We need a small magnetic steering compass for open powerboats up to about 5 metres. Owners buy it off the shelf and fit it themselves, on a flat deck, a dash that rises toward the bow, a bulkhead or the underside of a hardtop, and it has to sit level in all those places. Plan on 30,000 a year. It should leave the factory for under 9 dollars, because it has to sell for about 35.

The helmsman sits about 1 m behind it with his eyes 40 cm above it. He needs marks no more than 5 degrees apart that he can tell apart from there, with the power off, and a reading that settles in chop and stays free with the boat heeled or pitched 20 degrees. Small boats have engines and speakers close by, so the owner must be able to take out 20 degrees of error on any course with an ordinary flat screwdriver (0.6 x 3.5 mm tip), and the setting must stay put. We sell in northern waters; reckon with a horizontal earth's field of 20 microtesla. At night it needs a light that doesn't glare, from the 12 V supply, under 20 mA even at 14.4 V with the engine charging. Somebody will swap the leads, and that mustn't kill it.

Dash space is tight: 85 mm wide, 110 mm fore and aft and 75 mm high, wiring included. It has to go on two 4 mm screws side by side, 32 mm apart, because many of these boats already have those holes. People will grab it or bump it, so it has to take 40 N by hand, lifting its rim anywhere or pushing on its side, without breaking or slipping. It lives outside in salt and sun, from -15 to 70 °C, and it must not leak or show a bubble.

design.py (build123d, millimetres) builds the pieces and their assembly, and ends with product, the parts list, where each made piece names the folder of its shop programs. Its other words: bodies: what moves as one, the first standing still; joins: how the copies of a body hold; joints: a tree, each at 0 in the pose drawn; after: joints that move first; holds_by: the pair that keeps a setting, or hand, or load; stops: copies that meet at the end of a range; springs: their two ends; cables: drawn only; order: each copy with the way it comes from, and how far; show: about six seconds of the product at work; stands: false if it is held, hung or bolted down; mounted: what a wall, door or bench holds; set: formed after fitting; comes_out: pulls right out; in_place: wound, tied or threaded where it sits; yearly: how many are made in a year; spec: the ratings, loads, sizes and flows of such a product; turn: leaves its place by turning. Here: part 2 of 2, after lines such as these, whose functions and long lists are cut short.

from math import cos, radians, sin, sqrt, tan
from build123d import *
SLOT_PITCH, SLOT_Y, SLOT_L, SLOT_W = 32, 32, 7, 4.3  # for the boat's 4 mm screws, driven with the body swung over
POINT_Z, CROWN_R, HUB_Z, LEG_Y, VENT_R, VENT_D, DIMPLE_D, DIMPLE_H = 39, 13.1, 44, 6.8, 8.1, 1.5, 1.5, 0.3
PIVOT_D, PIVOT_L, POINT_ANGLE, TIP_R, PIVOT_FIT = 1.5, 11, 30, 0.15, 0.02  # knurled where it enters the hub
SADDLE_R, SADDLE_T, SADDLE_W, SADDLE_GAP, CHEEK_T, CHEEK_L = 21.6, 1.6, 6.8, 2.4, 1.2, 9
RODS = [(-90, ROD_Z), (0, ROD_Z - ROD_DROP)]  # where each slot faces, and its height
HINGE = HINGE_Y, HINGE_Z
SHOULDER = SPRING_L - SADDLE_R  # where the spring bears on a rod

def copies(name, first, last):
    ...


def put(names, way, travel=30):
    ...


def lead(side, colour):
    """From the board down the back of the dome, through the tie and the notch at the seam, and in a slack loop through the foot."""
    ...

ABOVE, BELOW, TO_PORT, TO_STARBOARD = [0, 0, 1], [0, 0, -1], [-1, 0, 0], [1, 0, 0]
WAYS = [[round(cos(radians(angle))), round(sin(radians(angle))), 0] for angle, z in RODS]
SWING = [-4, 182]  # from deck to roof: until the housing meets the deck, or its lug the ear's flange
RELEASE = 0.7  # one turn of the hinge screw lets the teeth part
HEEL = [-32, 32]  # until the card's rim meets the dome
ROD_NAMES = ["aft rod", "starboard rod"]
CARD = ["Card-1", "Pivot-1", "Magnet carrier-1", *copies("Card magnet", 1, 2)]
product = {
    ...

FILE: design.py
    "bodies": {
        "frame": ["Bracket-1", "Washer-1"],
        "body": ["Housing-1", "Bezel-1", "Dome-1", "Light cap-1", "Lamp board-1", "Bowl-1", "Diaphragm-1", "Retainer-1", "Dome seal-1", "Fill plug-1", "Plug seal-1",
                 "Potting-1", "Cable tie-1", "Jewel post-1", "Jewel-1", *copies("Rod spring", 1, 2), *copies("Screw", 1, 13), "Lock nut-1"],
        "hinge screw": ["Hinge screw-1"],
        "card": CARD,
        **{name: [f"Compensator rod-{n}", *copies("Corrector magnet", 2 * n - 1, 2 * n)] for n, name in enumerate(ROD_NAMES, 1)},
    },
    "joins": [
        ["Pivot-1", "Card-1", "press"], ["Card-1", "Magnet carrier-1", "stake"], ["Jewel post-1", "Bowl-1", "press"], ["Jewel post-1", "Jewel-1", "stake"], ["Lock nut-1", "Housing-1", "press"],
        *[[magnet, "Magnet carrier-1", "crimp"] for magnet in copies("Card magnet", 1, 2)],
        *[[f"Corrector magnet-{n}", f"Compensator rod-{(n + 1) // 2}", "glue"] for n in range(1, 5)],
    ],
    "joints": [
        {"name": "level", "type": "turn-slide", "on": "frame", "moves": "body", "at": [0, *HINGE], "axis": TO_PORT, "range": {"turn": SWING, "slide": [-RELEASE, 0]},
         "after": {"clamp": 360, "level.slide": -RELEASE}, "holds_by": ["Housing-1", "Bracket-1"]},
        {"name": "clamp", "type": "screw", "on": "body", "moves": "hinge screw", "at": [0, *HINGE], "axis": TO_PORT, "pitch": 0.7, "range": [0, 11 * 360], "comes_out": True},
        {"name": "card", "type": "ball", "on": "body", "moves": "card", "at": [0, 0, POINT_Z + TIP_R], "axis": [0, 0, 1],
         "range": {"tilt": HEEL, "lean": HEEL, "turn": [-180, 180]}, "holds_by": "load"},  # it turns without end; the earth's field holds it, and its weight levels it
        *[{"name": name, "type": "hinge", "on": "body", "moves": name, "at": [0, 0, z], "axis": way, "holds_by": [f"Compensator rod-{n}", "Housing-1"]}
          for n, name, way, (angle, z) in zip((1, 2), ROD_NAMES, WAYS, RODS)],
    ],
    "stops": [{"joint": "level.turn", "at": SWING[1], "between": ["Housing-1", "Bracket-1"]}],  # the boat's deck, no piece here, stops the other end
    "springs": [{"copy": f"Rod spring-{n}", "from": ["body", [-SADDLE_R * way[0], -SADDLE_R * way[1], z]], "to": [name, [SHOULDER * way[0], SHOULDER * way[1], z]]}
                for n, name, way, (angle, z) in zip((1, 2), ROD_NAMES, WAYS, RODS)],
    "cables": [lead(-1, "red plastic"), lead(1, "black plastic")],  # they run on to the fuse and switch in the boat's panel
    "order": [
        {"group": "card", "steps": [
            {"group": "needles", "steps": [{"put": ["Magnet carrier-1"]}, put(copies("Card magnet", 1, 2), BELOW)]},
            {"put": ["Card-1"]}, put("Pivot-1", BELOW), put("@needles", BELOW)]},
        {"group": "post", "steps": [{"put": ["Jewel post-1"]}, put("Jewel-1", ABOVE)]},
        {"group": "lamp", "steps": [{"put": ["Light cap-1"]}, put("Lamp board-1", BELOW), {"put": ["Potting-1"], "in_place": "poured"}]},  # built upside down, and tested
        {"group": "capsule", "steps": [
            {"put": ["Bowl-1"]}, put("@post", ABOVE), put("Diaphragm-1", BELOW), put("Retainer-1", BELOW), put(copies("Screw", 7, 10), BELOW),
            put("@card", ABOVE), put("Dome seal-1", ABOVE), put("Dome-1", ABOVE, 40), put("Bezel-1", ABOVE, 45), put(copies("Screw", 1, 6), BELOW),
            put("Plug seal-1", BELOW), put("Fill plug-1", BELOW),  # the capsule is filled under vacuum, port up, just before the plug goes in
            put("@lamp", ABOVE, 40), put("Screw-13", ABOVE), {"put": ["Cable tie-1"], "in_place": "tied"}]},
        *[{"group": name, "steps": [{"put": [f"Compensator rod-{n}"]}, put(copies("Corrector magnet", 2 * n - 1, 2 * n), [way[1], -way[0], 0]), put(f"Rod spring-{n}", [-v for v in way])]}
          for n, name, way in zip((1, 2), ROD_NAMES, WAYS)],
        # each rod goes in tail first and is pushed back on its spring until its groove drops into the front saddle
        {"group": "compass", "steps": [{"put": ["Housing-1"]}, *[put("@" + name, ABOVE) for name in ROD_NAMES[::-1]], put("@capsule", ABOVE), put(copies("Screw", 11, 12), BELOW)]},
        {"put": ["Bracket-1"]}, put("@compass", TO_STARBOARD, 60), put("Lock nut-1", TO_STARBOARD), put("Washer-1", TO_PORT), put("Hinge screw-1", TO_PORT),
    ],
    "show": [
        {"move": {"clamp": 360}, "seconds": 0.2}, {"move": {"level.slide": -RELEASE}, "seconds": 0.1},
        {"move": {"level.turn": 25, "card.lean": -25}, "seconds": 0.7},
        {"move": {"level.turn": 0, "card.lean": 0}, "seconds": 0.7},
        {"move": {"level.slide": 0}, "seconds": 0.1}, {"move": {"clamp": 0}, "seconds": 0.2},
        {"move": {"aft rod": 45, "starboard rod": -30, "card.turn": 10}, "seconds": 0.9},
        {"light": True, "seconds": 0.4},
        {"move": {"card.turn": 130, "card.tilt": 5}, "seconds": 1.3},
        {"move": {"card.turn": -70, "card.tilt": -5}, "seconds": 1.7},
        {"move": {"card.turn": -60, "card.tilt": 0}, "seconds": 0.5},
    ],
    "stands": False, "mounted": ["Bracket-1"],
    "spec": {"size": [73, 90, 65], "volts": 12, "watts": 0.11, "mates": [["Bracket-1", f"holes {SLOT_PITCH}"]],
             "loads": [{"on": "Bezel-1", "newtons": 40, "way": way, "at": at} for way, at in ((ABOVE, [0, -35, 29]), (TO_PORT, [35, 0, 29]))]},  # a knock by hand
}
